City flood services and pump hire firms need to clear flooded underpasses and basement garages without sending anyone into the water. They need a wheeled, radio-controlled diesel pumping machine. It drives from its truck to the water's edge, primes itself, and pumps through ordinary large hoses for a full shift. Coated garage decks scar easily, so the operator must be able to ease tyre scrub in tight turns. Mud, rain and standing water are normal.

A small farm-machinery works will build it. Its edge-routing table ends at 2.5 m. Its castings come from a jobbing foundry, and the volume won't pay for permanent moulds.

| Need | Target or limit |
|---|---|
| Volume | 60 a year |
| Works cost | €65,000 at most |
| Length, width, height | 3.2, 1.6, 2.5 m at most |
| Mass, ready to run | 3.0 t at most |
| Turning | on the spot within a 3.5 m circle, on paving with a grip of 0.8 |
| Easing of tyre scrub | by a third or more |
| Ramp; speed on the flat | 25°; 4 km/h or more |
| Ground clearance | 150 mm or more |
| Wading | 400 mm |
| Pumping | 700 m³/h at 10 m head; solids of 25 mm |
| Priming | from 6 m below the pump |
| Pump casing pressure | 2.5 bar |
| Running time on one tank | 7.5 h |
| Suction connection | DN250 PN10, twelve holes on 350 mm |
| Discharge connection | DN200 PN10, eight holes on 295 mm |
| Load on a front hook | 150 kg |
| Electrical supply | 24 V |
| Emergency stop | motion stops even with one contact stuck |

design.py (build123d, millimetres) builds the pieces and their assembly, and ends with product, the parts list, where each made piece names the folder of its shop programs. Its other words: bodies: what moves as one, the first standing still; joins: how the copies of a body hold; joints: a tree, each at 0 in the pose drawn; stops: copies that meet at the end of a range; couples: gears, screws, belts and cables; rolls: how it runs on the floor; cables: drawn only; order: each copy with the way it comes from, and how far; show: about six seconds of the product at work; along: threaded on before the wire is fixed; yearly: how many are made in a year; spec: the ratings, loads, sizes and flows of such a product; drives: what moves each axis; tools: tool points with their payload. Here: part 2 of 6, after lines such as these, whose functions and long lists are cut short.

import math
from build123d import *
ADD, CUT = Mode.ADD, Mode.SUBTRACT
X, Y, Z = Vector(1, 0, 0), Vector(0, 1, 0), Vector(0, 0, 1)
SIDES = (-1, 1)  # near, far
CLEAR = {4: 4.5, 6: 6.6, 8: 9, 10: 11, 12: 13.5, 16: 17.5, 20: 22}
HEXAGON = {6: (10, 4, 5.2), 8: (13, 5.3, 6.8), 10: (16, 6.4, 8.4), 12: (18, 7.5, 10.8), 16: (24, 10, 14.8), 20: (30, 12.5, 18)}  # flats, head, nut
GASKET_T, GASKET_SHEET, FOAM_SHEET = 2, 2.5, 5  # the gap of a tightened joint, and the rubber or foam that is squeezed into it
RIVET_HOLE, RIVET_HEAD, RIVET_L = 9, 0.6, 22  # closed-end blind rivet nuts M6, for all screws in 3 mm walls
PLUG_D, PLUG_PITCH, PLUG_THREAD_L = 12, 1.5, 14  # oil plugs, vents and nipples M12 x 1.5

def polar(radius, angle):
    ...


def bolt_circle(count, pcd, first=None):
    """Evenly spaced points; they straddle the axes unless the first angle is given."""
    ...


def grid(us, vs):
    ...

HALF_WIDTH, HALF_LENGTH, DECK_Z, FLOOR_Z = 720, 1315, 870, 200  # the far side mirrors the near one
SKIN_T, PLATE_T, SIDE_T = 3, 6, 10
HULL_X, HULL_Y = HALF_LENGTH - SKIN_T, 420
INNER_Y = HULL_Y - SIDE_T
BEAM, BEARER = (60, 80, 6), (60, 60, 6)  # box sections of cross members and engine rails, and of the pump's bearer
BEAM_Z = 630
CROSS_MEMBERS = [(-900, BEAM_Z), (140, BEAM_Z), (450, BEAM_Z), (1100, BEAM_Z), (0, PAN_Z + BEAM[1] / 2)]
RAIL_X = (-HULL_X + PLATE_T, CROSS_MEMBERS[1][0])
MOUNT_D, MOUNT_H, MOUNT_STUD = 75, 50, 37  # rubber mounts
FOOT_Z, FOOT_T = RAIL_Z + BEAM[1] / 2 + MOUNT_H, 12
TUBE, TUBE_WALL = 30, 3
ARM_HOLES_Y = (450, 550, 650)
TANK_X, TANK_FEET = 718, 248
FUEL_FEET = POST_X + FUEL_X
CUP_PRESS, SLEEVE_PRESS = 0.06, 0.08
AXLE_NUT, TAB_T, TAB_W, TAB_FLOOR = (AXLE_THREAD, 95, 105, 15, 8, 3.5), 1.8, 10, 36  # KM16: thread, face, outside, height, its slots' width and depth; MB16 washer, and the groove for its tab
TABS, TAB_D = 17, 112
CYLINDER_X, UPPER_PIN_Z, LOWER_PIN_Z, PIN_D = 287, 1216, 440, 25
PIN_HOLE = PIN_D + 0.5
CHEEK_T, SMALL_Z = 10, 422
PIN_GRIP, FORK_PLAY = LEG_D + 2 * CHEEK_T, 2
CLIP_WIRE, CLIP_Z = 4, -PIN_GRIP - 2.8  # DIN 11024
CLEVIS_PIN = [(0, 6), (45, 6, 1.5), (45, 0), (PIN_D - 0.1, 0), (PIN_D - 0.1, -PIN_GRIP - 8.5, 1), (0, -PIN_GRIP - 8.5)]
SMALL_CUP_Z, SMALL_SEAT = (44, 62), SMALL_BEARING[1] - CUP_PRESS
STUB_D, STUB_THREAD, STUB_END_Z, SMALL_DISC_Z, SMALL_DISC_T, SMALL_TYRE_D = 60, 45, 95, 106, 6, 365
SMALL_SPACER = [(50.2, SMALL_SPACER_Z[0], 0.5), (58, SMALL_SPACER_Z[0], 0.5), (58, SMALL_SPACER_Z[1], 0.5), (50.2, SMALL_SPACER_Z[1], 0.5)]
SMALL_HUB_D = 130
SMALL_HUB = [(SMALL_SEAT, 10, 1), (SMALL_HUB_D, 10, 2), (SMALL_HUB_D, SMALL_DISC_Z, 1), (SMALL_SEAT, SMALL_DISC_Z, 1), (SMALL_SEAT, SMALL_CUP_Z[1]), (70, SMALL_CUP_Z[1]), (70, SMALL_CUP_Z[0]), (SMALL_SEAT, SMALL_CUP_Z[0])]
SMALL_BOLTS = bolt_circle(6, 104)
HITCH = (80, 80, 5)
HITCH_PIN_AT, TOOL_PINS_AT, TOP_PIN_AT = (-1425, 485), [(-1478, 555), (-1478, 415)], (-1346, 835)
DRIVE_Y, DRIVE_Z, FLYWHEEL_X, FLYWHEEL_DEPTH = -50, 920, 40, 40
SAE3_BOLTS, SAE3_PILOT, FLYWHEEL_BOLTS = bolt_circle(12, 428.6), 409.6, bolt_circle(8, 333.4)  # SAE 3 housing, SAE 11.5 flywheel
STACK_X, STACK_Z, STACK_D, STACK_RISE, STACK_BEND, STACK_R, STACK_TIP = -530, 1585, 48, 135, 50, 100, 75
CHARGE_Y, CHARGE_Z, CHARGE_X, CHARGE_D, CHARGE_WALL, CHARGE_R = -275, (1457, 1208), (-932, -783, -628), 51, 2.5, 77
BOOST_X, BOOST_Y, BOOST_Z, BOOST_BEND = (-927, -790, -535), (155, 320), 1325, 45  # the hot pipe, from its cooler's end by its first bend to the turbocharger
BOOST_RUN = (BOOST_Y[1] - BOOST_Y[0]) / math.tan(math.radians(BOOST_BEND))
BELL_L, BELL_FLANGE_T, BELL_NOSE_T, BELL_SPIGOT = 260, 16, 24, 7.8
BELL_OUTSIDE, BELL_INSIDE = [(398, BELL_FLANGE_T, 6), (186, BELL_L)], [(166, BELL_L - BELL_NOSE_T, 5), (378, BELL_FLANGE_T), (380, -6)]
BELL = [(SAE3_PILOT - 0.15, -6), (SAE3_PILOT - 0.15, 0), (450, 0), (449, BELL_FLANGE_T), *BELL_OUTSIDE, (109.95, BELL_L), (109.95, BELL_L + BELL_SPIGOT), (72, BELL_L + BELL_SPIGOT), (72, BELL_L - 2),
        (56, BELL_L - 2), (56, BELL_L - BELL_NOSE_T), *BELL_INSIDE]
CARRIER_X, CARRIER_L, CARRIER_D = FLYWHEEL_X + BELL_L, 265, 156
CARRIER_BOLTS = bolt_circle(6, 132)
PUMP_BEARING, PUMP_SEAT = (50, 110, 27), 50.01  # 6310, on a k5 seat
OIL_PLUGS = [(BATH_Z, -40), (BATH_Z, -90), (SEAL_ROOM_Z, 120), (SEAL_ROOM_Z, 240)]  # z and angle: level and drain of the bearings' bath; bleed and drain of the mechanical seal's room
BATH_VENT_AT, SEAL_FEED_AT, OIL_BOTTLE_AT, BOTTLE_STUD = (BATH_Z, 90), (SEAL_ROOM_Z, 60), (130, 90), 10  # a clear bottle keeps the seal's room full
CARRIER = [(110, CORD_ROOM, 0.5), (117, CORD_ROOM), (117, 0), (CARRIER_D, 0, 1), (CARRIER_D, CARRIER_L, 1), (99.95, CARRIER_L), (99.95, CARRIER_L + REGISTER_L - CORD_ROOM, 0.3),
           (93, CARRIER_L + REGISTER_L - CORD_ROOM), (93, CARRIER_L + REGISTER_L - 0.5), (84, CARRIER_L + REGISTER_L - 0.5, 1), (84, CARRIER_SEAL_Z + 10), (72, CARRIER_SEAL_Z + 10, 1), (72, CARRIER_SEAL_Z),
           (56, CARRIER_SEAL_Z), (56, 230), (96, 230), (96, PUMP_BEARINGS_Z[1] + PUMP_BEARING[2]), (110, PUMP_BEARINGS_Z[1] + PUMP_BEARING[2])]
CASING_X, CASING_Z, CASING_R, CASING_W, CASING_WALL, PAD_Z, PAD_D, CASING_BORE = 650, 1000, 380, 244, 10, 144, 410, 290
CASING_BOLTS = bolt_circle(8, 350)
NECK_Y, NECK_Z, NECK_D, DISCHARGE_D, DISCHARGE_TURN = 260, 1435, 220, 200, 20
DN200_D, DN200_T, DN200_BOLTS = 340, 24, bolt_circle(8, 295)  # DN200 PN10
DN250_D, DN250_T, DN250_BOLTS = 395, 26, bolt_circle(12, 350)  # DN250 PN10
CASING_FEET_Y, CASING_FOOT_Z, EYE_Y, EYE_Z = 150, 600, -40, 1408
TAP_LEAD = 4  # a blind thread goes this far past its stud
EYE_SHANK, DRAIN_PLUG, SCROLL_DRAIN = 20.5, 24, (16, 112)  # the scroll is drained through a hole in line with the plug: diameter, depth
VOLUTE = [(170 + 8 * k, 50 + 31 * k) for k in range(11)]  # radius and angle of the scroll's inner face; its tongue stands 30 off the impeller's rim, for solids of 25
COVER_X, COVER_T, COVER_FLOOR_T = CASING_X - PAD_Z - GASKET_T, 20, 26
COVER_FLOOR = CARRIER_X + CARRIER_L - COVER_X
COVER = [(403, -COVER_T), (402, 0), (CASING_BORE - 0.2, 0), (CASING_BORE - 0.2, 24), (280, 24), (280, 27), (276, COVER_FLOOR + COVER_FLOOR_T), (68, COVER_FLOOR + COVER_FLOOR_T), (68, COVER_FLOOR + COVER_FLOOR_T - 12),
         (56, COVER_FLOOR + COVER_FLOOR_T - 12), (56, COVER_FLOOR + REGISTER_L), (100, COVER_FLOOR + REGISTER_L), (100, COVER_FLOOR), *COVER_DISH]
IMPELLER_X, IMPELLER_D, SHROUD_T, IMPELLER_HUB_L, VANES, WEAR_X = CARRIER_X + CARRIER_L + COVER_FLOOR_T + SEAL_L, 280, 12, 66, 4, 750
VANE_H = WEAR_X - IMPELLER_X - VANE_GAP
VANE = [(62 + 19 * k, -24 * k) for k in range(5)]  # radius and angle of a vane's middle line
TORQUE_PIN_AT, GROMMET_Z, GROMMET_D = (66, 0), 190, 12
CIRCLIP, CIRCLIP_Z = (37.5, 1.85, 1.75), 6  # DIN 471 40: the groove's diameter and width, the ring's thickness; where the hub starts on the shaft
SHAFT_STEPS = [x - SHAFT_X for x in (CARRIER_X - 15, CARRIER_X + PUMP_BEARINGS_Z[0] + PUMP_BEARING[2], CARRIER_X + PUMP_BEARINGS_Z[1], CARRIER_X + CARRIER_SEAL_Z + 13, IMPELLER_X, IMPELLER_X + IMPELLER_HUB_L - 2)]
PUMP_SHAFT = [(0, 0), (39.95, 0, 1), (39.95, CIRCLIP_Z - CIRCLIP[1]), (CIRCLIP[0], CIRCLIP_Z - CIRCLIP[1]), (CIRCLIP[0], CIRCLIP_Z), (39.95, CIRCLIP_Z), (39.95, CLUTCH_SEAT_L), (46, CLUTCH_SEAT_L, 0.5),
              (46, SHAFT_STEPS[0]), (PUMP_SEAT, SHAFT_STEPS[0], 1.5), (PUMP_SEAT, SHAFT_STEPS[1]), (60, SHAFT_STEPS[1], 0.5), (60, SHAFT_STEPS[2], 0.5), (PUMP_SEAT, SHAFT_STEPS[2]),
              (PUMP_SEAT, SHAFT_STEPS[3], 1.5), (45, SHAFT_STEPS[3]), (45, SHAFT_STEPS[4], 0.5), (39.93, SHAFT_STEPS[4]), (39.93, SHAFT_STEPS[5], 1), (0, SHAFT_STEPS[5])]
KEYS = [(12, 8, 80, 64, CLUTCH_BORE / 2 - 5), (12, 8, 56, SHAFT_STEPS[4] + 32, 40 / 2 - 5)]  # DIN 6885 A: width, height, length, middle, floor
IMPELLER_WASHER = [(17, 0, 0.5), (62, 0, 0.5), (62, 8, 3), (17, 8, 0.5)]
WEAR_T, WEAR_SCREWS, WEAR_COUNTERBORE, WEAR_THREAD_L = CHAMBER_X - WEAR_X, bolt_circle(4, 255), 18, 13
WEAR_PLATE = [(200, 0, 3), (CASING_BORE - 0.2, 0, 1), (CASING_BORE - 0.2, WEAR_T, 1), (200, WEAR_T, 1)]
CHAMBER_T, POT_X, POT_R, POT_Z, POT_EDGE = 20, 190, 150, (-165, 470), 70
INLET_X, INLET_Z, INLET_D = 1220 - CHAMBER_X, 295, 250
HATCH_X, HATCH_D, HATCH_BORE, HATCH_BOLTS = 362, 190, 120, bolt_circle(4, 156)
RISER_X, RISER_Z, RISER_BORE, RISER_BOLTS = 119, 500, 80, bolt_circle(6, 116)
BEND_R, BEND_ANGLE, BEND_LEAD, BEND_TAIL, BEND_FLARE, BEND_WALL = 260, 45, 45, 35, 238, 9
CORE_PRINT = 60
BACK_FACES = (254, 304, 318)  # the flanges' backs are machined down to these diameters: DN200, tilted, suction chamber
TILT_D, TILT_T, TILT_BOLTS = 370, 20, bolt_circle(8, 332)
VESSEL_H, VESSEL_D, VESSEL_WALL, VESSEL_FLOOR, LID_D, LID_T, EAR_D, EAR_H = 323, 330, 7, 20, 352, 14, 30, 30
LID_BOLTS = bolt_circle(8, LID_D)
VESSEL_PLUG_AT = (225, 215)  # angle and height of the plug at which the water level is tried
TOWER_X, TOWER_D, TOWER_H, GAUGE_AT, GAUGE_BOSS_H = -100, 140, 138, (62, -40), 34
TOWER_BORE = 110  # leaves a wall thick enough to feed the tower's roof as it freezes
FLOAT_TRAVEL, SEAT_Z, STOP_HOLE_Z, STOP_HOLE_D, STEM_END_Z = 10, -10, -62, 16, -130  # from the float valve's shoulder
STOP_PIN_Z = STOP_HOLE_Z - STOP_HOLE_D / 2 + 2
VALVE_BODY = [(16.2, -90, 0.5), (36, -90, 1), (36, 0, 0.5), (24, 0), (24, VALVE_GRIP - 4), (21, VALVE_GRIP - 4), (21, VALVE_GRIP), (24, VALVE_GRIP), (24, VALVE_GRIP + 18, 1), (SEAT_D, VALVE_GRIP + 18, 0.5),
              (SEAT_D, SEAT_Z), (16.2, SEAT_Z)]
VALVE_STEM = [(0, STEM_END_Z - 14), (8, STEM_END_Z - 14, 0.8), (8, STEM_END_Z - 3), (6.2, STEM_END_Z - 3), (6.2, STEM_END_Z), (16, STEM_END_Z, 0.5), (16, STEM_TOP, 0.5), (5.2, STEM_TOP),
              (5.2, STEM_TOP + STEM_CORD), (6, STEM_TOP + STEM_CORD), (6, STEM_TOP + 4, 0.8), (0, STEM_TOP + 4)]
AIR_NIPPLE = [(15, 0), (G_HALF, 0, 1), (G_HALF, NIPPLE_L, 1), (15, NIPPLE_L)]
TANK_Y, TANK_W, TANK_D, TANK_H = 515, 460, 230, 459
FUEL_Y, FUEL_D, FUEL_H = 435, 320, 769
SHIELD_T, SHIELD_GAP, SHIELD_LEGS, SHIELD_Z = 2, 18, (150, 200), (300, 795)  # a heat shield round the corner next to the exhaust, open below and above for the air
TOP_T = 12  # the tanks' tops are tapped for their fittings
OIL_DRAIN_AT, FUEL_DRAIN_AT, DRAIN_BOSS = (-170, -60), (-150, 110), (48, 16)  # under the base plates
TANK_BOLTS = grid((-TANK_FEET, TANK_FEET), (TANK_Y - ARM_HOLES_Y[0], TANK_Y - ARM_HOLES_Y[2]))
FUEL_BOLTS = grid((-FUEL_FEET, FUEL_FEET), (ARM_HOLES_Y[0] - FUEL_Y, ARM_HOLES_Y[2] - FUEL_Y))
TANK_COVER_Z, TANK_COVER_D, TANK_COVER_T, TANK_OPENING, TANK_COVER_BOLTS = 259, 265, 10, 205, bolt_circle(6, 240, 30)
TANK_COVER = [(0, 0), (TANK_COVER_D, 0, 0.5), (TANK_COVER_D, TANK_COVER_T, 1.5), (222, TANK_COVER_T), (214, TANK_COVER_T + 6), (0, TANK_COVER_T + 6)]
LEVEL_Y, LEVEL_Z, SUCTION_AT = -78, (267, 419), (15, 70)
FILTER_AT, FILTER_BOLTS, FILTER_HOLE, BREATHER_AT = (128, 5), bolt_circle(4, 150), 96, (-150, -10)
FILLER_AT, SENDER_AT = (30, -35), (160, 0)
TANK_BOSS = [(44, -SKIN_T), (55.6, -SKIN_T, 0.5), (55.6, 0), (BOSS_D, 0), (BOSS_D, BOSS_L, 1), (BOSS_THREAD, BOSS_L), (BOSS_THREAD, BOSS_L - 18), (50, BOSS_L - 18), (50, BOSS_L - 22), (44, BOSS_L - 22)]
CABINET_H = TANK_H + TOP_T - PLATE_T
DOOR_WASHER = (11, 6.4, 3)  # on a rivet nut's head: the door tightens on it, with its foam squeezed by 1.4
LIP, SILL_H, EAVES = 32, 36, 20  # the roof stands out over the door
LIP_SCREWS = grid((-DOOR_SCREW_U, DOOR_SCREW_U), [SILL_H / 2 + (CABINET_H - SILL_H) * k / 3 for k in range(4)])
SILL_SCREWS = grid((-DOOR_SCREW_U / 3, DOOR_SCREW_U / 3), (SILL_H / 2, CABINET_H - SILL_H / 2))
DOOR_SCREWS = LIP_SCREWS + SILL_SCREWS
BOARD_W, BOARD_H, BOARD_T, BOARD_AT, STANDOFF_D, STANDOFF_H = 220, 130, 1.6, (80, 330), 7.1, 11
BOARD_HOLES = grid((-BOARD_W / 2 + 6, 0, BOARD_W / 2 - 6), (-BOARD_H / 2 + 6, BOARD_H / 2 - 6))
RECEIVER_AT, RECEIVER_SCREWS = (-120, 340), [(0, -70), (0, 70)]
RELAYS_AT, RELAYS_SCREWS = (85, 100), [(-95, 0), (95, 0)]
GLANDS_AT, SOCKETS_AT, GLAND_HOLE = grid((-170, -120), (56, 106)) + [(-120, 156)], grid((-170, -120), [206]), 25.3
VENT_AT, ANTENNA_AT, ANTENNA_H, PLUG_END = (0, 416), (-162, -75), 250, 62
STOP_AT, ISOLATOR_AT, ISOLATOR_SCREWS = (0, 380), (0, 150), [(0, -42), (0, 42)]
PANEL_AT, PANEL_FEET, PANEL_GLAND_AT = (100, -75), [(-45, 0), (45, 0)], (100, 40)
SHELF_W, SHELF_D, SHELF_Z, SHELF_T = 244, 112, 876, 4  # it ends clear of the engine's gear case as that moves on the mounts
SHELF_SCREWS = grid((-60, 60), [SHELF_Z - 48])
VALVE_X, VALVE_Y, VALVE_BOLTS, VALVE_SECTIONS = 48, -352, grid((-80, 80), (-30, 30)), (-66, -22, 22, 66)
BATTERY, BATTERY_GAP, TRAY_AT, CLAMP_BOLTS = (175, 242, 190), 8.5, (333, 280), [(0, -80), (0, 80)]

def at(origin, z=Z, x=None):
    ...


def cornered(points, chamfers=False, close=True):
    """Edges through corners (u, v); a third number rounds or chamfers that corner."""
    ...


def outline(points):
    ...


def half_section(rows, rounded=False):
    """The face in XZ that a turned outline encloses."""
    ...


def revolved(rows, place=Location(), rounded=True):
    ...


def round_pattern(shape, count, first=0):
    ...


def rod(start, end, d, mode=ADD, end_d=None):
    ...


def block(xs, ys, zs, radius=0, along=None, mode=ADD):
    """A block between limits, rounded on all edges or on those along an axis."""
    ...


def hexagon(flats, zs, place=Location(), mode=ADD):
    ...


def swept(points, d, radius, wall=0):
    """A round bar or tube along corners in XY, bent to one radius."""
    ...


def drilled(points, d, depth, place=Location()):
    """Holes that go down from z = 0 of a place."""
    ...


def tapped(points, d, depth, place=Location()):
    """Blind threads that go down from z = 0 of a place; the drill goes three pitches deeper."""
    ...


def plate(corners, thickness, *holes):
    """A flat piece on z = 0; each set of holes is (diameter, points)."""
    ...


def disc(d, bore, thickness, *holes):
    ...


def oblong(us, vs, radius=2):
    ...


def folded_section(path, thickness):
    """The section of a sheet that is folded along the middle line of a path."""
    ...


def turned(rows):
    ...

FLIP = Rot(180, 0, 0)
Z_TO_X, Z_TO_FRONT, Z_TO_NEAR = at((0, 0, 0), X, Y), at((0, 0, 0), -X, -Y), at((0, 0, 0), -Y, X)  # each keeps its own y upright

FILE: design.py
SMALL_HUB_PORT, SMALL_PORT_L = at((SMALL_HUB_D / 2, 0, sum(SMALL_CUP_Z) / 2), X), 31  # turned up it fills the hub with oil, turned down it drains it


def make_middle_hub():
    with BuildPart() as hub:
        revolve(half_section(SMALL_HUB), Axis.Z)
        tapped(SMALL_BOLTS, 12, 22, Pos(0, 0, SMALL_DISC_Z))
        drilled([(0, 0)], PLUG_D, PLUG_THREAD_L, SMALL_HUB_PORT)
        drilled([(0, 0)], PLUG_D - PLUG_PITCH, SMALL_PORT_L, SMALL_HUB_PORT)
    return hub.part


def make_middle_spacer():
    return turned(SMALL_SPACER)


def make_clevis_pin():
    with BuildPart() as pin:
        revolve(half_section(CLEVIS_PIN), Axis.Z)
        rod((0, -PIN_D, CLIP_Z), (0, PIN_D, CLIP_Z), CLIP_WIRE + 0.2, CUT)
    return pin.part


# ================================================================ hitch
def make_hitch_cheek():
    """Its heel meets the hull when a hard push takes up the play of the pins."""
    (x, top), (_, low), heel = *TOOL_PINS_AT, -HULL_X - FORK_PLAY / 2
    corners = [(x - 36, top + 42, 34), (x + 78, top + 42, 20), (x + 98, top - 15, 15), (heel, top - 15, 3), (heel, low + 22, 3), (x + 50, low + 22, 20), (x + 32, low - 36, 30), (x - 36, low - 36, 34)]
    return plate(corners, CHEEK_T, (PIN_HOLE, [HITCH_PIN_AT, *TOOL_PINS_AT]))


def make_hitch_bracket():
    root = -HULL_X - HITCH_PIN_AT[0]
    return plate([(root, 40), (-34, 40, 30), (-34, -40, 30), (root, -70)], CHEEK_T, (PIN_HOLE, [(0, 0)]))


def make_hitch_ear():
    root = -HULL_X - TOP_PIN_AT[0]
    return plate([(root, 30), (-28, 30, 26), (-28, -30, 26), (root, -30)], CHEEK_T, (PIN_HOLE, [(0, 0)]))


def make_hitch_stay():
    """Stands behind a top ear, and leads its pull under the radiator to the first cross member"""
    front, back = RAIL_X[0], CROSS_MEMBERS[0][0] - BEAM[0] / 2
    low, high = (BEAM_Z + s * (BEAM[1] / 2 - 9) for s in (-1, 1))
    return plate([(front, low), (back, low), (back, high), (front + 64, FOOT_Z - 20, 40), (front + 64, DECK_Z - 4, 20), (front, DECK_Z - 4)], CHEEK_T)


def make_hitch_cap():
    half = HITCH[0] / 2 + 8
    return plate(oblong((-half, half), (-half, half), 8), CHEEK_T)


def make_hitch_hook():
    return plate([(-44, 0), (38, 0), (38, 115, 10), (-4, 115, 10), (-4, 22, 11), (-28, 22, 11), (-28, 46, 4), (-44, 46, 8)], 20)


# ================================================================ engine pipes
def make_charge_pipe():
    (x0, x1, x2), (top, low) = CHARGE_X, CHARGE_Z
    with BuildPart() as pipe:
        add(swept([(0, 0), (x1 - x0, 0), (x1 - x0, low - top), (x2 - x0, low - top)], CHARGE_D, CHARGE_R, CHARGE_WALL))
    return pipe.part


def make_boost_pipe():
    (x0, x1, x2), offset = BOOST_X, BOOST_Y[1] - BOOST_Y[0]
    with BuildPart() as pipe:
        add(swept([(0, 0), (x1 - x0, 0), (x1 - x0 + BOOST_RUN, offset), (x2 - x0, offset)], CHARGE_D, CHARGE_R, CHARGE_WALL))
    return pipe.part


def make_exhaust_stack():
    lead = STACK_R * math.tan(math.radians(STACK_BEND / 2))
    out, up = polar(STACK_TIP + lead, 90 - STACK_BEND)
    with BuildPart() as stack:
        add(swept([(0, 0), (0, STACK_RISE + lead), (out, STACK_RISE + lead + up)], STACK_D, STACK_R, 2))
    return stack.part


# ================================================================ water pump
BELL_TAPER = (BELL_OUTSIDE[0][0] - BELL_OUTSIDE[1][0]) / 2 / (BELL_L - BELL_FLANGE_T)
GROMMET, GROMMET_L = at((BELL_OUTSIDE[1][0] / 2 + BELL_TAPER * (BELL_L - GROMMET_Z), 0, GROMMET_Z), (1, 0, BELL_TAPER)), 18


def make_bell_housing():
    with BuildPart() as bell:
        revolve(half_section(BELL, True), Axis.Z)
        drilled(SAE3_BOLTS, CLEAR[10], BELL_FLANGE_T, Pos(0, 0, BELL_FLANGE_T))
        drilled([*CARRIER_BOLTS, TORQUE_PIN_AT], CLEAR[10], BELL_NOSE_T, Pos(0, 0, BELL_L))
        drilled([(0, 0)], GROMMET_D, GROMMET_L, GROMMET)
    return bell.part


*OIL_PORTS, BATH_VENT, SEAL_FEED, OIL_BOTTLE = (Rot(0, 0, angle) * at((CARRIER_D / 2, 0, z), X, Z) for z, angle in (*OIL_PLUGS, BATH_VENT_AT, SEAL_FEED_AT, OIL_BOTTLE_AT))


def make_bearing_carrier():
    with BuildPart() as carrier:
        revolve(half_section(CARRIER), Axis.Z)
        tapped(CARRIER_BOLTS, 10, 19, FLIP)
        tapped(CARRIER_BOLTS, 10, 19, Pos(0, 0, CARRIER_L))
        for port in (*OIL_PORTS, BATH_VENT, SEAL_FEED):
            drilled([(0, 0)], PLUG_D, 38, port)
        tapped([(0, 0)], 10, BOTTLE_STUD + 3, OIL_BOTTLE)
    return carrier.part


def make_pump_shaft():
    with BuildPart() as shaft:
        revolve(half_section(PUMP_SHAFT), Axis.Z)
        for width, height, length, middle, floor in KEYS:
            with BuildSketch(Plane((floor, 0, middle), Z, X)):
                SlotOverall(length, width)
            extrude(amount=height, mode=CUT)
        tapped([(0, 0)], 16, 34, Pos(0, 0, SHAFT_STEPS[-1]))
    return shaft.part


def make_casing_cover():
    with BuildPart() as cover:
        revolve(half_section(COVER, True), Axis.Z)
        drilled(CASING_BOLTS, CLEAR[12], COVER_T)
        drilled(CARRIER_BOLTS, CLEAR[10], COVER_FLOOR_T, Pos(0, 0, COVER_FLOOR + COVER_FLOOR_T))
    return cover.part


def band(line, half, z=0):
    """A curved wall with round ends about a line of (radius, angle)."""
    middle = Edge.make_spline([Vector(*polar(r, a), z) for r, a in line])
    spots = [(middle @ (k / 12), middle % (k / 12)) for k in range(13)]
    left, right = ([p + Z.cross(way) * side * half for p, way in spots] for side in (1, -1))
    ends = [spots[0][1], spots[-1][1]]
    return Wire([Edge.make_spline(left, ends), Edge.make_three_point_arc(left[-1], spots[-1][0] + ends[1] * half, right[-1]),
                 Edge.make_spline(right, ends), Edge.make_three_point_arc(right[0], spots[0][0] - ends[0] * half, left[0])])


def impeller_vanes(top):
    """Backward-curved vanes, 12 thick at the shroud, with 1.5 degrees of draft."""
    vane = Solid.make_loft([band(VANE, 6 - (z - SHROUD_T) * math.tan(math.radians(1.5)), z) for z in (SHROUD_T - 2, top)], True)
    return round_pattern(vane, VANES)


IMPELLER_HUB = (78, 72)


def make_impeller():
    with BuildPart() as impeller:
        rod((0, 0, 0), (0, 0, SHROUD_T), IMPELLER_D + 10)
        rod((0, 0, SHROUD_T), (0, 0, IMPELLER_HUB_L), IMPELLER_HUB[0], end_d=IMPELLER_HUB[1])
        add(impeller_vanes(VANE_H))
        rod((0, 0, 0), (0, 0, VANE_H), IMPELLER_D, Mode.INTERSECT)
        rod((0, 0, 0), (0, 0, IMPELLER_HUB_L), 40, CUT)
        block((0, 23.3), (-KEYS[1][0] / 2, KEYS[1][0] / 2), (0, IMPELLER_HUB_L), mode=CUT)
    return impeller.part


def make_impeller_washer():
    return turned(IMPELLER_WASHER)


def make_wear_plate():
    with BuildPart() as wear:
        revolve(half_section(WEAR_PLATE), Axis.Z)
        drilled(WEAR_SCREWS, CLEAR[8], WEAR_T, FLIP)
        drilled(WEAR_SCREWS, 15, WEAR_COUNTERBORE, FLIP)
    return wear.part


# The casing's x is the robot's y, its y is up, and its z is the shaft.
POT = Vector(-DRIVE_Y, CASING_Z - DRIVE_Z, 0)
NECK = at((NECK_Y - DRIVE_Y, NECK_Z - DRIVE_Z, 0), Y, Z) * Rot(0, 0, DISCHARGE_TURN)
EYE = at((EYE_Y - DRIVE_Y, EYE_Z - DRIVE_Z, 0), Y, Z)
CASING_FEET = [at((s * CASING_FEET_Y - DRIVE_Y, CASING_FOOT_Z - DRIVE_Z, 0), -Y, Z) for s in SIDES]
DRAIN = at((POT.X, POT.Y - CASING_R - 12, 0), -Y, Z)


DRAFT = math.tan(math.radians(1.05))


def cast_flange(d, thickness, place, pull):
    """Lies under z = 0 of a place, across the mould's parting: its back is a low roof, for draft."""
    face = Plane(place.position, pull, Plane(place).z_dir)
    roof = Wire.make_polygon([(-d, 0, 1), (d, 0, 1), (d, 0, d / 2 * DRAFT - thickness), (0, 0, -d / 2 * DRAFT - thickness), (-d, 0, d / 2 * DRAFT - thickness)])
    return face * (Solid.extrude(Face(roof).translate(-Y * d), Y * 2 * d) & Solid.make_cylinder(d / 2, 2 * thickness + 9, Plane((0, 0, 0), Y, -Z))).solid()


def neck(d, thickness, length, place):
    """The pipe behind a flange, with its collar."""
    return revolved([(0, -1), (d + 24, -1), (d + 24, 1 - thickness), (d, -thickness - 14, 12), (d, -length), (0, -length)], place)


def pillow(wall):
    """The pot: two flat faces and a rim that turns from one to the other in steps, blended on the outside only"""
    half, step = CASING_W / 2 - wall, 15
    corners = [polar(half / math.cos(math.radians(step / 2)), step * (k + 0.5) - 90) for k in range(180 // step)]
    blend = () if wall else (half - 8,)
    return revolved([(0, -half), *[(2 * (CASING_R - CASING_W / 2 + u), v, *blend) for u, v in corners], (0, half)], Pos(POT))


def scroll():
    """The volute's wall: a spiral of arcs, with round ends."""
    inner, outer = ([polar(r + wall, a) for r, a in VOLUTE] for wall in (0, CASING_WALL))
    tongue, end = (polar(r + CASING_WALL / 2, a + s * math.degrees(CASING_WALL / 2 / r)) for (r, a), s in ((VOLUTE[0], -1), (VOLUTE[-1], 1)))
    ring = [*inner, end, *outer[::-1], tongue, inner[0]]
    return Solid.extrude(Face(Wire([Edge.make_three_point_arc(*ring[k:k + 3]) for k in range(0, len(ring) - 1, 2)])).translate(-Z * CASING_W), Z * 2 * CASING_W)


def casing_skin():
    with BuildPart() as skin:
        add(pillow(0))
        add(revolved([(0, -PAD_Z), (PAD_D, -PAD_Z), (PAD_D + 16, 0), (PAD_D, PAD_Z), (0, PAD_Z)]))
        add([cast_flange(DN200_D, DN200_T, NECK, Z), neck(NECK_D, DN200_T, 400, NECK)])
        for boss, d, depth in ((EYE, 50, 40), (DRAIN, 50, 30), *((foot, 64, 80) for foot in CASING_FEET)):
            add(revolved([(0, 0), (d, 0), (d + 10, -depth), (0, -depth)], boss))
    return skin.part


def casing_room(bore=CASING_BORE, reach=PAD_Z, neck=0):
    """The water's room: the pot less the volute's scroll, the openings at both ends, and the discharge."""
    with BuildPart() as room:
        add(pillow(CASING_WALL))
        add(revolved([(0, neck), (DISCHARGE_D, neck), (DISCHARGE_D, -380), (0, -380)], NECK))
        add(scroll(), mode=CUT)
        rod((0, 0, -reach), (0, 0, reach), bore)
    return room.part


def make_pump_casing():
    with BuildPart() as casing:
        add(casing_skin())
        add(casing_room(), mode=CUT)
        for face in (Location(), FLIP):
            tapped(CASING_BOLTS, 12, 18, face * Pos(0, 0, PAD_Z))
        drilled(DN200_BOLTS, 20, DN200_T + 5, NECK)
        tapped([(0, 0)], 12, EYE_SHANK + TAP_LEAD, EYE)
        for foot in CASING_FEET:
            tapped([(0, 0)], 12, MOUNT_STUD + TAP_LEAD, foot)
        drilled([(0, 0)], DRAIN_PLUG, 26, DRAIN)  # M24 x 1.5
        drilled([(0, 0)], *SCROLL_DRAIN, DRAIN)
    return casing.part


OUTLET, INLET, HATCH, RISER = Z_TO_FRONT, Pos(INLET_X, 0, INLET_Z) * Z_TO_X, Pos(HATCH_X, 0, 0) * Z_TO_X, Pos(RISER_X, 0, RISER_Z)


def pot(wall):
    d, edge = 2 * (POT_R - wall), POT_EDGE - wall
    low, high, dome = POT_Z[0] + wall, POT_Z[1] - wall, d / 2 * math.tan(math.radians(15))
    return revolved([(0, low), (d, low + dome, edge), (d, high - dome, edge), (0, high)], Pos(POT_X, 0, 0))


def chamber_skin():
    with BuildPart() as skin:
        add(pot(0))
        for mouth, d, thickness, pipe, length in ((OUTLET, PAD_D, CHAMBER_T + 2, NECK_D, POT_X), (INLET, DN250_D, DN250_T, INLET_D + 20, INLET_X - POT_X), (RISER, 215, 16, 150, 120)):
            add([cast_flange(d, thickness, mouth, Y), neck(pipe, thickness, length, mouth)])
        add(revolved([(0, 0), (HATCH_D, 0), (HATCH_D, -90), (0, -90)], HATCH))
    return skin.part


def chamber_room(reach=0):
    with BuildPart() as room:
        add(pot(CASING_WALL))
        for mouth, d, depth in ((OUTLET, DISCHARGE_D, POT_X), (INLET, INLET_D, INLET_X - POT_X + 10), (HATCH, HATCH_BORE, 90), (RISER, RISER_BORE, 140)):
            add(revolved([(0, reach), (d, reach), (d, -depth), (0, -depth)], mouth))
    return room.part


def back_face(outside, inside, thickness, flange):
    add(revolved([(inside, -thickness), (outside + 2, -thickness), (outside + 2, -thickness - 8), (inside, -thickness - 8)], flange), mode=CUT)


def make_suction_chamber():
    with BuildPart() as chamber:
        add(chamber_skin())
        add(chamber_room(), mode=CUT)
        back_face(PAD_D, BACK_FACES[2], CHAMBER_T, OUTLET)
        drilled(CASING_BOLTS, CLEAR[12], CHAMBER_T, OUTLET)
        tapped(WEAR_SCREWS, 8, WEAR_THREAD_L, OUTLET)
        drilled(DN250_BOLTS, CLEAR[20], DN250_T + 5, INLET)
        tapped(HATCH_BOLTS, 10, 16, HATCH)
        tapped(RISER_BOLTS, 10, 20, RISER)
    return chamber.part


def make_inspection_cover():
    return disc(HATCH_D, 0, SIDE_T, (CLEAR[10], HATCH_BOLTS))


def along_bend(angle, on=0):
    """The place on a discharge bend's middle line, so many degrees round and so far straight on."""
    return Pos(BEND_R, 0, BEND_LEAD) * Rot(0, angle, 0) * Pos(-BEND_R, 0, on)


TILT = along_bend(BEND_ANGLE, BEND_TAIL)
BEND_FLANGES = [(FLIP, DN200_D, BACK_FACES[0], DN200_T, DN200_BOLTS, 20), (TILT, TILT_D, BACK_FACES[1], TILT_T, TILT_BOLTS, 12)]


def bend_duct(wall, past):
    """Flares from the pipe's bore to the check valve's."""
    rings = [(along_bend(0, -BEND_LEAD - past), 0), *((along_bend(BEND_ANGLE * k / 4), k / 4) for k in range(5)), (along_bend(BEND_ANGLE, BEND_TAIL + past), 1)]
    return Solid.make_loft([place * Wire.make_circle((DISCHARGE_D + (BEND_FLARE - DISCHARGE_D) * f * f * (3 - 2 * f)) / 2 + wall) for place, f in rings])


def bend_skin():
    with BuildPart() as skin:
        add(bend_duct(BEND_WALL, -8))
        add([cast_flange(d, thickness + 2, face, Y) for face, d, back, thickness, *_ in BEND_FLANGES])
    return skin.part


def make_discharge_bend():
    with BuildPart() as bend:
        add(bend_skin())
        add(bend_duct(0, CORE_PRINT), mode=CUT)
        for face, d, back, thickness, bolts, size in BEND_FLANGES:
            back_face(d, back, thickness, face)
            drilled(bolts, CLEAR[size], thickness, face)
    return bend.part


def make_casing_gasket():
    return disc(PAD_D - 8, CASING_BORE + 1, GASKET_SHEET, (CLEAR[12], CASING_BOLTS))


def make_discharge_gasket():
    return disc(DN200_D, DISCHARGE_D, GASKET_SHEET, (CLEAR[20], DN200_BOLTS))


def make_check_gasket():
    return disc(TILT_D - 10, BEND_FLARE, GASKET_SHEET, (CLEAR[12], TILT_BOLTS))


def make_inspection_gasket():
    return disc(HATCH_D, HATCH_BORE, GASKET_SHEET, (CLEAR[10], HATCH_BOLTS))


# ================================================================ primer
VESSEL_OUTSIDE = [(166, 0), (172, 36, 12), (VESSEL_D - 12, 52, 52), (VESSEL_D, VESSEL_H - 18, 4), (LID_D - 1, VESSEL_H - 16), (LID_D, VESSEL_H)]
VESSEL_INSIDE = [(VESSEL_D - 2 * VESSEL_WALL + 1, VESSEL_H), (VESSEL_D - 12 - 2 * VESSEL_WALL, 52 + VESSEL_WALL, 46), (152, 43, 14), (148, VESSEL_FLOOR, 4)]


def vessel_ear(levels):
    """A lug for a bolt of the lid, through its widths at some heights."""
    root, rings = VESSEL_D / 2 - 4, []
    for d, z in levels:
        left, right = (Vector(LID_D / 2, s * d / 2, z) for s in SIDES)
        sides = Wire.make_polygon([left, (root, left.Y, z), (root, right.Y, z), right], False).edges()
        rings.append(Wire([*sides, Edge.make_three_point_arc(right, (LID_D / 2 + d / 2, 0, z), left)]))
    return Solid.make_loft(rings, True)


def vessel_skin():
    with BuildPart() as skin:
        revolve(half_section([(0, 0), *VESSEL_OUTSIDE, *VESSEL_INSIDE, (0, VESSEL_FLOOR)], True), Axis.Z)
        ear = vessel_ear([(EAR_D - 2, VESSEL_H - EAR_H), (EAR_D, VESSEL_H)])
        rib = Solid.make_loft([Wire.make_circle(r, Plane((x, 0, z))) for x, z, r in ((VESSEL_D / 2 - 7, 100, 4), (VESSEL_D / 2 + 4, VESSEL_H - 10, 9))])
        add([copy for feature in (ear, rib) for copy in round_pattern(feature, len(LID_BOLTS), 180 / len(LID_BOLTS))])
    return skin.part


VESSEL_PORT = Rot(0, 0, VESSEL_PLUG_AT[0]) * at((VESSEL_D / 2 - 1, 0, VESSEL_PLUG_AT[1]), X)


def make_priming_vessel():
    with BuildPart() as vessel:
        add(vessel_skin())
        drilled([(0, 0)], RISER_BORE, VESSEL_FLOOR, FLIP)
        drilled(RISER_BOLTS, CLEAR[10], VESSEL_FLOOR, FLIP)
        tapped(LID_BOLTS, 8, 17, Pos(0, 0, VESSEL_H))
        drilled([(0, 0)], 10, VESSEL_WALL + 3, VESSEL_PORT)  # M10 x 1
    return vessel.part


def lean(d, z):
    """A diameter with its draft."""
    return d - z * 0.06


def tower_room():
    roof = TOWER_H - LID_T
    return revolved([(0, -5), (lean(TOWER_BORE, -5), -5), (lean(TOWER_BORE, roof), roof, 6), (0, roof)], Pos(TOWER_X, 0, 0))


def lid_skin(below=0, above=0):
    """With stock below its flange, and above its tower and gauge boss, if it is to be the casting."""
    with BuildPart() as skin:
        rod((0, 0, -below), (0, 0, LID_T), lean(LID_D, -below), end_d=lean(LID_D, LID_T))
        for (x, y), d, top in [*((p, EAR_D, LID_T + 4) for p in LID_BOLTS), ((TOWER_X, 0), TOWER_D, TOWER_H + above), (GAUGE_AT, 36, GAUGE_BOSS_H + above)]:
            rod((x, y, -below), (x, y, top), lean(d, -below), end_d=lean(d, top))
        add(tower_room(), mode=CUT)
    return skin.part


def make_vessel_lid():
    with BuildPart() as lid:
        add(lid_skin())
        drilled(LID_BOLTS, CLEAR[8], LID_T + 4, FLIP)
        drilled([(TOWER_X, 0)], 24.5, LID_T, Pos(0, 0, TOWER_H))
        drilled([GAUGE_AT], 13.16, GAUGE_BOSS_H, Pos(0, 0, GAUGE_BOSS_H))  # G1/4
    return lid.part


def make_riser_gasket():
    return disc(166, RISER_BORE, GASKET_SHEET, (CLEAR[10], RISER_BOLTS))


def make_lid_gasket():
    with BuildPart() as gasket:
        with BuildSketch():
            Circle(LID_D / 2)
            with Locations(*LID_BOLTS):
                Circle(EAR_D / 2)
                Circle(CLEAR[8] / 2, mode=CUT)
            Circle(VESSEL_INSIDE[0][0] / 2 + 3, mode=CUT)
        extrude(amount=GASKET_SHEET)
    return gasket.part


VALVE_CROSS_HOLES = [(SEAT_Z - 7, 10), (STOP_HOLE_Z, STOP_HOLE_D)]  # for the air, and for the stop pin


def make_float_valve_body():
    with BuildPart() as body:
        revolve(half_section(VALVE_BODY), Axis.Z)
        for z, d in VALVE_CROSS_HOLES:
            rod((0, -20, z), (0, 20, z), d, CUT)
    return body.part


def make_float_stem():
    with BuildPart() as stem:
        revolve(half_section(VALVE_STEM), Axis.Z)
        rod((0, -10, STOP_PIN_Z), (0, 10, STOP_PIN_Z), 4, CUT)
    return stem.part


def make_air_nipple():
    return turned(AIR_NIPPLE)

# ================================================================ tanks and cabinet
def tank_path(depth):
    u, v = (TANK_W - SKIN_T) / 2, depth / 2
    return [(-u, v - SKIN_T), (-u, SKIN_T / 2 - v), (u, SKIN_T / 2 - v), (u, v - SKIN_T)]


def cabinet_path():
    u, v = (TANK_W - SKIN_T) / 2, (TANK_D - SKIN_T) / 2
    return [(LIP - u, -v), (-u, -v), (-u, v), (u, v), (u, -v), (u - LIP, -v)]


def moved(points, to):
    return [(u + to[0], v + to[1]) for u, v in points]


OUTER_WALL = Pos(0, -TANK_D / 2, 0) * Z_TO_NEAR
END_WALL = Pos(-TANK_W / 2, 0, 0) * Z_TO_FRONT
BACK_WALL = Pos(0, TANK_D / 2 - SKIN_T, 0) * Z_TO_NEAR  # the inside of the cabinet's back
LEVEL_SCREWS = grid([-LEVEL_Y], LEVEL_Z)
SUCTION_HOLE = (-SUCTION_AT[0], SUCTION_AT[1])
BOSS_HOLE = TANK_BOSS[1][0] + 0.4


def make_oil_tank_shell():
    with BuildPart() as shell:
        extrude(folded_section(tank_path(TANK_D), SKIN_T), TANK_H, dir=Z)
        drilled([(0, TANK_COVER_Z)], TANK_OPENING, SKIN_T, OUTER_WALL)
        drilled(moved(TANK_COVER_BOLTS, (0, TANK_COVER_Z)), CLEAR[8], SKIN_T, OUTER_WALL)
        drilled(LEVEL_SCREWS, 10.5, SKIN_T, END_WALL)
        drilled([SUCTION_HOLE], BOSS_HOLE, SKIN_T, END_WALL)
    return shell.part


def tank_back(height):
    return plate([(-TANK_W / 2, 0), (TANK_W / 2, 0), (TANK_W / 2, height), (-TANK_W / 2, height)], SKIN_T)


def tank_top(depth, thickness, *holes):
    return plate(oblong((-TANK_W / 2, TANK_W / 2), (-depth / 2, depth / 2), 3), thickness, *holes)


def make_oil_tank_back():
    return tank_back(TANK_H)


def make_oil_tank_top():
    return tank_top(TANK_D, TOP_T, (FILTER_HOLE, [FILTER_AT]), (8, moved(FILTER_BOLTS, FILTER_AT)), (24, [BREATHER_AT]))


def make_filter_gasket():
    return plate(oblong((-68, 68), (-68, 68), 12), GASKET_SHEET, (FILTER_HOLE, [(0, 0)]), (CLEAR[8], FILTER_BOLTS))


def make_tank_base():
    """The cabinet stands on one too, with the same boss and plug."""
    return plate(oblong((-TANK_FEET - TUBE / 2, TANK_FEET + TUBE / 2), (-TANK_D / 2 - 38, TANK_D / 2 + 8), 6), PLATE_T, (CLEAR[8], TANK_BOLTS), (DRAIN_PLUG / 2, [OIL_DRAIN_AT]))


def make_drain_boss():
    return disc(DRAIN_BOSS[0], DRAIN_PLUG, DRAIN_BOSS[1])  # M24 x 1.5


def make_cover_ring():
    return disc(TANK_COVER_D + 20, TANK_OPENING, SIDE_T, (8, TANK_COVER_BOLTS))


def make_tank_cover():
    with BuildPart() as cover:
        revolve(half_section(TANK_COVER), Axis.Z)
        drilled(TANK_COVER_BOLTS, CLEAR[8], TANK_COVER_T, Pos(0, 0, TANK_COVER_T))
    return cover.part


def make_tank_gasket():
    return disc(TANK_COVER_D, TANK_OPENING, GASKET_SHEET, (CLEAR[8], TANK_COVER_BOLTS))


def make_tank_boss():
    return turned(TANK_BOSS)


def make_fuel_tank_shell():
    with BuildPart() as shell:
        extrude(folded_section(tank_path(FUEL_D), SKIN_T), FUEL_H, dir=Z)
    return shell.part


def make_fuel_tank_back():
    return tank_back(FUEL_H)


def make_fuel_tank_top():
    return tank_top(FUEL_D, TOP_T, (BOSS_HOLE, [FILLER_AT]), (30, [SENDER_AT]))


def make_fuel_tank_base():
    return plate(oblong((-FUEL_FEET - TUBE / 2, FUEL_FEET + TUBE / 2), (-FUEL_D / 2 - 8, ARM_HOLES_Y[2] - FUEL_Y + 18), 6), PLATE_T, (CLEAR[8], FUEL_BOLTS), (DRAIN_PLUG / 2, [FUEL_DRAIN_AT]))


def shield_path():
    u, v, off = TANK_W / 2, -FUEL_D / 2, SHIELD_GAP + SHIELD_T / 2
    return [(u - SHIELD_LEGS[0], v), (u - SHIELD_LEGS[0], v - off), (u + off, v - off), (u + off, v + SHIELD_LEGS[1]), (u, v + SHIELD_LEGS[1])]


def make_heat_shield():
    with BuildPart() as shield:
        extrude(folded_section(shield_path(), SHIELD_T), SHIELD_Z[1] - SHIELD_Z[0], dir=Z)
    return shield.part


CABINET_RIVETS = [(BACK_WALL, moved(RECEIVER_SCREWS, RECEIVER_AT) + moved(RELAYS_SCREWS, RELAYS_AT)), (END_WALL, moved(ISOLATOR_SCREWS, ISOLATOR_AT)), (OUTER_WALL, LIP_SCREWS)]
CABINET_HOLES = [*[(RIVET_HOLE, wall, points) for wall, points in CABINET_RIVETS], (STANDOFF_D, BACK_WALL, moved(BOARD_HOLES, BOARD_AT)),
                 (GLAND_HOLE, BACK_WALL, GLANDS_AT + SOCKETS_AT), (PLUG_D + 0.3, BACK_WALL, [VENT_AT]), (22.3, END_WALL, [STOP_AT])]


def make_cabinet_shell():
    with BuildPart() as shell:
        extrude(folded_section(cabinet_path(), SKIN_T), CABINET_H, dir=Z)
        for d, wall, points in CABINET_HOLES:
            drilled(points, d, SKIN_T, wall)
    return shell.part


def make_cabinet_sill():
    """Closes the frame on which the door's gasket lies, below and above."""
    u = cabinet_path()[-1][0]
    return plate([(-u, 0), (u, 0), (u, SILL_H), (-u, SILL_H)], SKIN_T, (RIVET_HOLE, SILL_SCREWS[:2]))


def make_cabinet_top():
    corners = oblong((-TANK_W / 2, TANK_W / 2), (-TANK_D / 2 - EAVES, TANK_D / 2), 3)
    return plate(corners, PLATE_T, (6, moved(PANEL_FEET, PANEL_AT)), (GLAND_HOLE, [PANEL_GLAND_AT]), (PLUG_D + 0.3, [ANTENNA_AT]))


DOOR = oblong((5 - TANK_W / 2, TANK_W / 2 - 5), (5, CABINET_H - 5), 6)


def make_cabinet_door():
    return plate(DOOR, SKIN_T, (CLEAR[6], DOOR_SCREWS))


def make_door_gasket():
    with BuildPart() as gasket:
        add(plate(DOOR, FOAM_SHEET, (DOOR_WASHER[0] + 0.5, DOOR_SCREWS)))
        extrude(outline(oblong((LIP - TANK_W / 2, TANK_W / 2 - LIP), (SILL_H, CABINET_H - SILL_H), 6)), FOAM_SHEET, dir=Z, mode=CUT)
    return gasket.part


def make_driver_board():
    return plate(oblong((-BOARD_W / 2, BOARD_W / 2), (-BOARD_H / 2, BOARD_H / 2), 3), BOARD_T, (4.3, BOARD_HOLES))


SHELF_PATH = [(SHELF_T / 2, -66), (SHELF_T / 2, -SHELF_T / 2), (SHELF_D, -SHELF_T / 2)]
SHELF_TOP = at((INNER_Y + VALVE_Y, 0, SHELF_W / 2), Y, Z)
SHELF_BACK = at((0, -SHELF_Z, SHELF_W / 2 - VALVE_X), -X, Z)
TRAY_W = 2 * BATTERY[0] + BATTERY_GAP + 0.5 + SHELF_T
TRAY_PATH = [(-TRAY_W / 2, 45), (-TRAY_W / 2, SHELF_T / 2), (TRAY_W / 2, SHELF_T / 2), (TRAY_W / 2, 45)]
TRAY_FLOOR = at((0, SHELF_T, BATTERY[1] / 2), Y, X)
CLAMP_W, CLAMP_L = 56, BATTERY[1] + 0.5 + SHELF_T
CLAMP_PATH = [(-CLAMP_L / 2, -36), (-CLAMP_L / 2, SHELF_T / 2), (CLAMP_L / 2, SHELF_T / 2), (CLAMP_L / 2, -36)]
CLAMP_TOP = at((0, SHELF_T, CLAMP_W / 2), Y, Z)


def make_valve_shelf():
    with BuildPart() as shelf:
        extrude(folded_section(SHELF_PATH, SHELF_T), SHELF_W, dir=Z)
        drilled(VALVE_BOLTS, CLEAR[8], SHELF_T, SHELF_TOP)
        drilled(SHELF_SCREWS, CLEAR[10], SHELF_T, SHELF_BACK)
    return shelf.part


def make_battery_tray():
    with BuildPart() as tray:
        extrude(folded_section(TRAY_PATH, SHELF_T), BATTERY[1], dir=Z)
        drilled(CLAMP_BOLTS, CLEAR[8], SHELF_T, TRAY_FLOOR)
    return tray.part


def make_battery_clamp():
    with BuildPart() as clamp:
        extrude(folded_section(CLAMP_PATH, SHELF_T), CLAMP_W, dir=Z)
        drilled(CLAMP_BOLTS, CLEAR[8], SHELF_T, CLAMP_TOP)
    return clamp.part


# ================================================================ standard parts
def hexagon_body(flats, height):
    corner = flats / math.cos(math.radians(30))
    hexagon(flats, (0, height))
    edge = min((corner - flats) * 0.4, height / 4)
    add(revolved([(0, 0), (flats - 0.02, 0), (corner + 0.1, edge), (corner + 0.1, height - edge), (flats - 0.02, height), (0, height)]), mode=Mode.INTERSECT)


def shank(d, length):
    add(revolved([(0, 0), (d, 0), (d, -length, min(0.6, d / 8)), (0, -length)], rounded=False))


def hexagon_bolt(d, length):
    with BuildPart() as bolt:
        hexagon_body(*HEXAGON[d][:2])
        shank(d, length)
    return bolt.part


def hexagon_nut(d, flats=None, height=None):
    with BuildPart() as nut:
        hexagon_body(flats or HEXAGON[d][0], height or HEXAGON[d][2])
        drilled([(0, 0)], d, 30, FLIP)
    return nut.part


def self_locking_nut(d):
    flats, _, height = HEXAGON[d]
    with BuildPart() as nut:
        add(hexagon_nut(d))
        add(revolved([(d, height), (0.94 * flats, height), (0.8 * flats, height + 0.3 * d), (d, height + 0.3 * d)]))
    return nut.part


def make_rivet_nut():
    """As set, without the fold behind the wall"""
    return turned([(7.2, RIVET_HEAD), (9.9, RIVET_HEAD), (9.9, 0), (RIVET_HOLE, 0), (RIVET_HOLE, -RIVET_L, 0.6), (0, -RIVET_L), (0, 2 - RIVET_L), (6, 2 - RIVET_L), (6, -7.4), (7.2, -7.4)])


def socket_screw(d, length, head):
    """head: its turned outline, from the axis round to the axis."""
    top = head[-1][1]
    with BuildPart() as screw:
        add(revolved(head))
        shank(d, length)
        hexagon(round(d * 0.67), (top - 0.35 * d, top), mode=CUT)
    return screw.part


def button_screw(length):
    return socket_screw(6, length, [(0, 0), (10.5, 0), (10.5, 0.5), (8.6, 2.3, 3), (4.8, 3.3), (0, 3.3)])


def pin(d, end):
    return turned([(0, 0), (d, 0, 0.4), (d, end, 0.4), (0, end)])


def make_hub_plug():
    return turned([(0, 8), (80, 8), (80, 0, 1), (74, 0), (74, 5), (0, 5)])


def o_ring(bore, cord):
    with BuildPart() as seal:
        Torus((bore + cord) / 2, cord / 2)
    return seal.part


def lip_seal(bore, outside, width):
    """The open side looks along +z."""
    return turned([(bore + 3, 0), (outside, 0, 0.6), (outside, width, 0.6), (outside - 3, width), (outside - 3, 0.3 * width), (bore + 4.5, 0.3 * width), (bore + 4.5, 0.95 * width), (bore + 3, 0.95 * width), (bore, 0.72 * width), (bore + 3, 0.3 * width)])


def raceway(size, z, inner):
    """Diameter of a taper roller bearing's raceway; the outer ring's back lies on z = 0."""
    middle, roller = (size[0] + size[1]) / 2, (size[1] - size[0]) * 0.235
    return middle + (-roller if inner else roller) + 2 * (z - size[2] / 2) * math.tan(math.radians(11 if inner else 15))


def taper_cup(size):
    return turned([(raceway(size, 0, False), 0), (size[1], 0, 1.5), (size[1], size[4]), (raceway(size, size[4], False), size[4])])


def taper_cone(size):
    bore, _, width, inner, _, count = size
    low, high = width - 0.84 * inner, width - 0.22 * inner
    ends = [(raceway(size, z, True), raceway(size, z, False), z) for z in (low + 1.5, high - 1.5)]
    with BuildPart() as cone:
        revolve(half_section([(bore, width - inner), (raceway(size, low, True) + 0.4, width - inner), (raceway(size, low, True) + 0.4, low), (raceway(size, high, True) + 0.4, high),
                              (raceway(size, high, True) + 6, high), (raceway(size, high, True) + 6, width), (bore, width, 1.5)]), Axis.Z)
        (a, da), (b, db) = [(Vector((i + o) / 4, 0, z), (o - i) / 2 * math.cos(math.radians(13)) - 0.06) for i, o, z in ends]
        roller = Solid.make_cone(da / 2, db / 2, (b - a).length, Plane(a, z_dir=b - a))
        add(round_pattern(roller, count))
    return cone.part


def make_ball_bearing_outer():
    bore, outside, width = PUMP_BEARING
    with BuildPart() as outer:
        revolve(half_section([(92, 0), (outside, 0, 1.5), (outside, width, 1.5), (92, width)]), Axis.Z)
        with Locations((0, 0, width / 2)):
            Torus((bore + outside) / 4, 9.55, mode=CUT)
    return outer.part


def make_ball_bearing_inner():
    bore, outside, width = PUMP_BEARING
    with BuildPart() as inner:
        revolve(half_section([(bore, 0, 1.5), (68, 0), (68, width), (bore, width, 1.5)]), Axis.Z)
        with Locations(*[(u, v, width / 2) for u, v in bolt_circle(8, (bore + outside) / 2)]):
            Sphere(9.5)
    return inner.part


def parallel_key(width, height, length):
    with BuildPart() as key:
        with BuildSketch():
            SlotOverall(length, width)
        extrude(amount=height)
    return key.part


def make_spring_clip():
    """Its straight leg lies along y, through a clevis pin; the other grips round the pin."""
    hump = (PIN_D - 0.1 + CLIP_WIRE) / 2
    path = cornered([(0, -30), (0, 54, 7.9), (16, 54, 7.9), (16, 40, 10), (5, hump * math.sqrt(2) - 5, 4), (hump * math.sqrt(2), 0, hump), (7.5, 7.5 - hump * math.sqrt(2), 3), (17, -26)], close=False)
    return Solid.sweep(Face(Wire.make_circle(CLIP_WIRE / 2, Plane(path @ 0, z_dir=path % 0))), path)


def slotted_nut(d, face, outside, height, slot, depth):
    with BuildPart() as nut:
        revolve(half_section([(d, 0), (face, 0), (outside, (outside - face) / 2 * math.tan(math.radians(30))), (outside, height), (d, height)]), Axis.Z)
        with PolarLocations(outside / 2, 4):
            Box(2 * depth, slot, 3 * height, mode=CUT)
    return nut.part


def make_tab_washer():
    """Its inner tab lies in the axle's groove, and one of the outer ones is bent into the nut."""
    d, face, outside, _, slot, depth = AXLE_NUT
    root, tab = outside / 2 - depth + 0.2, (0.25 - slot / 2, slot / 2 - 0.25)
    with BuildPart() as washer:
        add(disc(face, d + 0.2, TAB_T))
        block((TAB_FLOOR + 0.5, face / 2 - 2), (0.1 - TAB_W / 2, TAB_W / 2 - 0.1), (0, TAB_T))
        block((face / 2 - 2, root), tab, (0, TAB_T))
        block((root, root + TAB_T), tab, (0, 10))
        with PolarLocations(face / 2 - 2, TABS - 1, 360 / TABS, 360 - 360 / TABS):
            Box((TAB_D - face) / 2 + 2, tab[1] - tab[0], TAB_T, align=(Align.MIN, Align.CENTER, Align.MIN))
    return washer.part


def seal_case(bore, outside, width):
    """The outer half of a cassette seal; its lips, which look both ways and run in grease on the sleeve, are drawn as one"""
    return turned([(bore + 4.1, 0), (outside, 0, 0.6), (outside, width, 0.6), (outside - 5, width), (outside - 5, width - 2.5), (bore + 4.1, width - 2.5)])


def seal_sleeve(bore, outside, width):
    """The inner half, whose flange looks along +z and throws off the mud."""
    return turned([(bore - SLEEVE_PRESS, 0), (bore + 4, 0), (bore + 4, width - 2), (outside - 6, width - 2), (outside - 6, width), (bore - SLEEVE_PRESS, width, 0.6)])


def make_circlip():
    d, _, thickness = CIRCLIP
    with BuildPart() as clip:
        with BuildSketch():
            with Locations((1, 0)):
                Circle(d / 2 + 3.4)
            with Locations(*grid([-d / 2 - 2.6], (-4.6, 4.6))):
                Circle(3.4)
                Circle(1.25, mode=CUT)
            Circle(d / 2, mode=CUT)
            with Locations((-d / 2, 0)):
                Rectangle(16, 3, mode=CUT)
        extrude(amount=thickness)
    return clip.part


def screw_plug(d, length):
    with BuildPart() as plug:
        shank(d, length)
        hexagon(d / 2, (-0.55 * length, 0), mode=CUT)
    return plug.part


def make_grease_nipple():
    with BuildPart() as nipple:
        shank(8, 5.5)
        hexagon(9, (0, 3))
        add(revolved([(0, 3), (6, 3), (4.9, 4.4), (4.9, 5.8), (6.5, 6.8), (6.5, 7.9), (3.2, 10.5), (0, 10.5)]))
    return nipple.part


def make_eye_bolt():
    with BuildPart() as eye:
        rod((0, 0, 0), (0, 0, 8), 30, end_d=22)
        shank(12, EYE_SHANK)
        with Locations(Pos(0, 0, 26) * Rot(90, 0, 0)):
            Torus(21, 6)
    return eye.part


def make_rubber_mount():
    with BuildPart() as mount:
        revolve(half_section([(0, 0), (MOUNT_D, 0), (MOUNT_D, 3), (MOUNT_D - 8, MOUNT_H / 2, 20), (MOUNT_D, MOUNT_H - 3), (MOUNT_D, MOUNT_H), (0, MOUNT_H)], True), Axis.Z)
        rod((0, 0, -MOUNT_STUD), (0, 0, MOUNT_H + MOUNT_STUD), 12)
    return mount.part


def make_standoff():
    with BuildPart() as standoff:
        rod((0, 0, -SKIN_T), (0, 0, STANDOFF_H), STANDOFF_D)
        drilled([(0, 0)], 4, 8, Pos(0, 0, STANDOFF_H))
    return standoff.part


def make_gland():
    with BuildPart() as gland:
        hexagon(30, (0, 6))
        add(revolved([(0, -12), (25, -12), (25, 8), (29, 8), (29, 28, 7), (0, 28)]))
        drilled([(0, 0)], 14, 40, Pos(0, 0, 28))
    return gland.part


def make_loom_socket():
    with BuildPart() as socket:
        hexagon(30, (0, 5))
        add(revolved([(0, -12), (25, -12), (25, 5), (23, 5), (23, 22, 0.6), (0, 22)], rounded=False))
        block((9, 12), (-1.5, 1.5), (10, 22), mode=CUT)  # keyway
    return socket.part
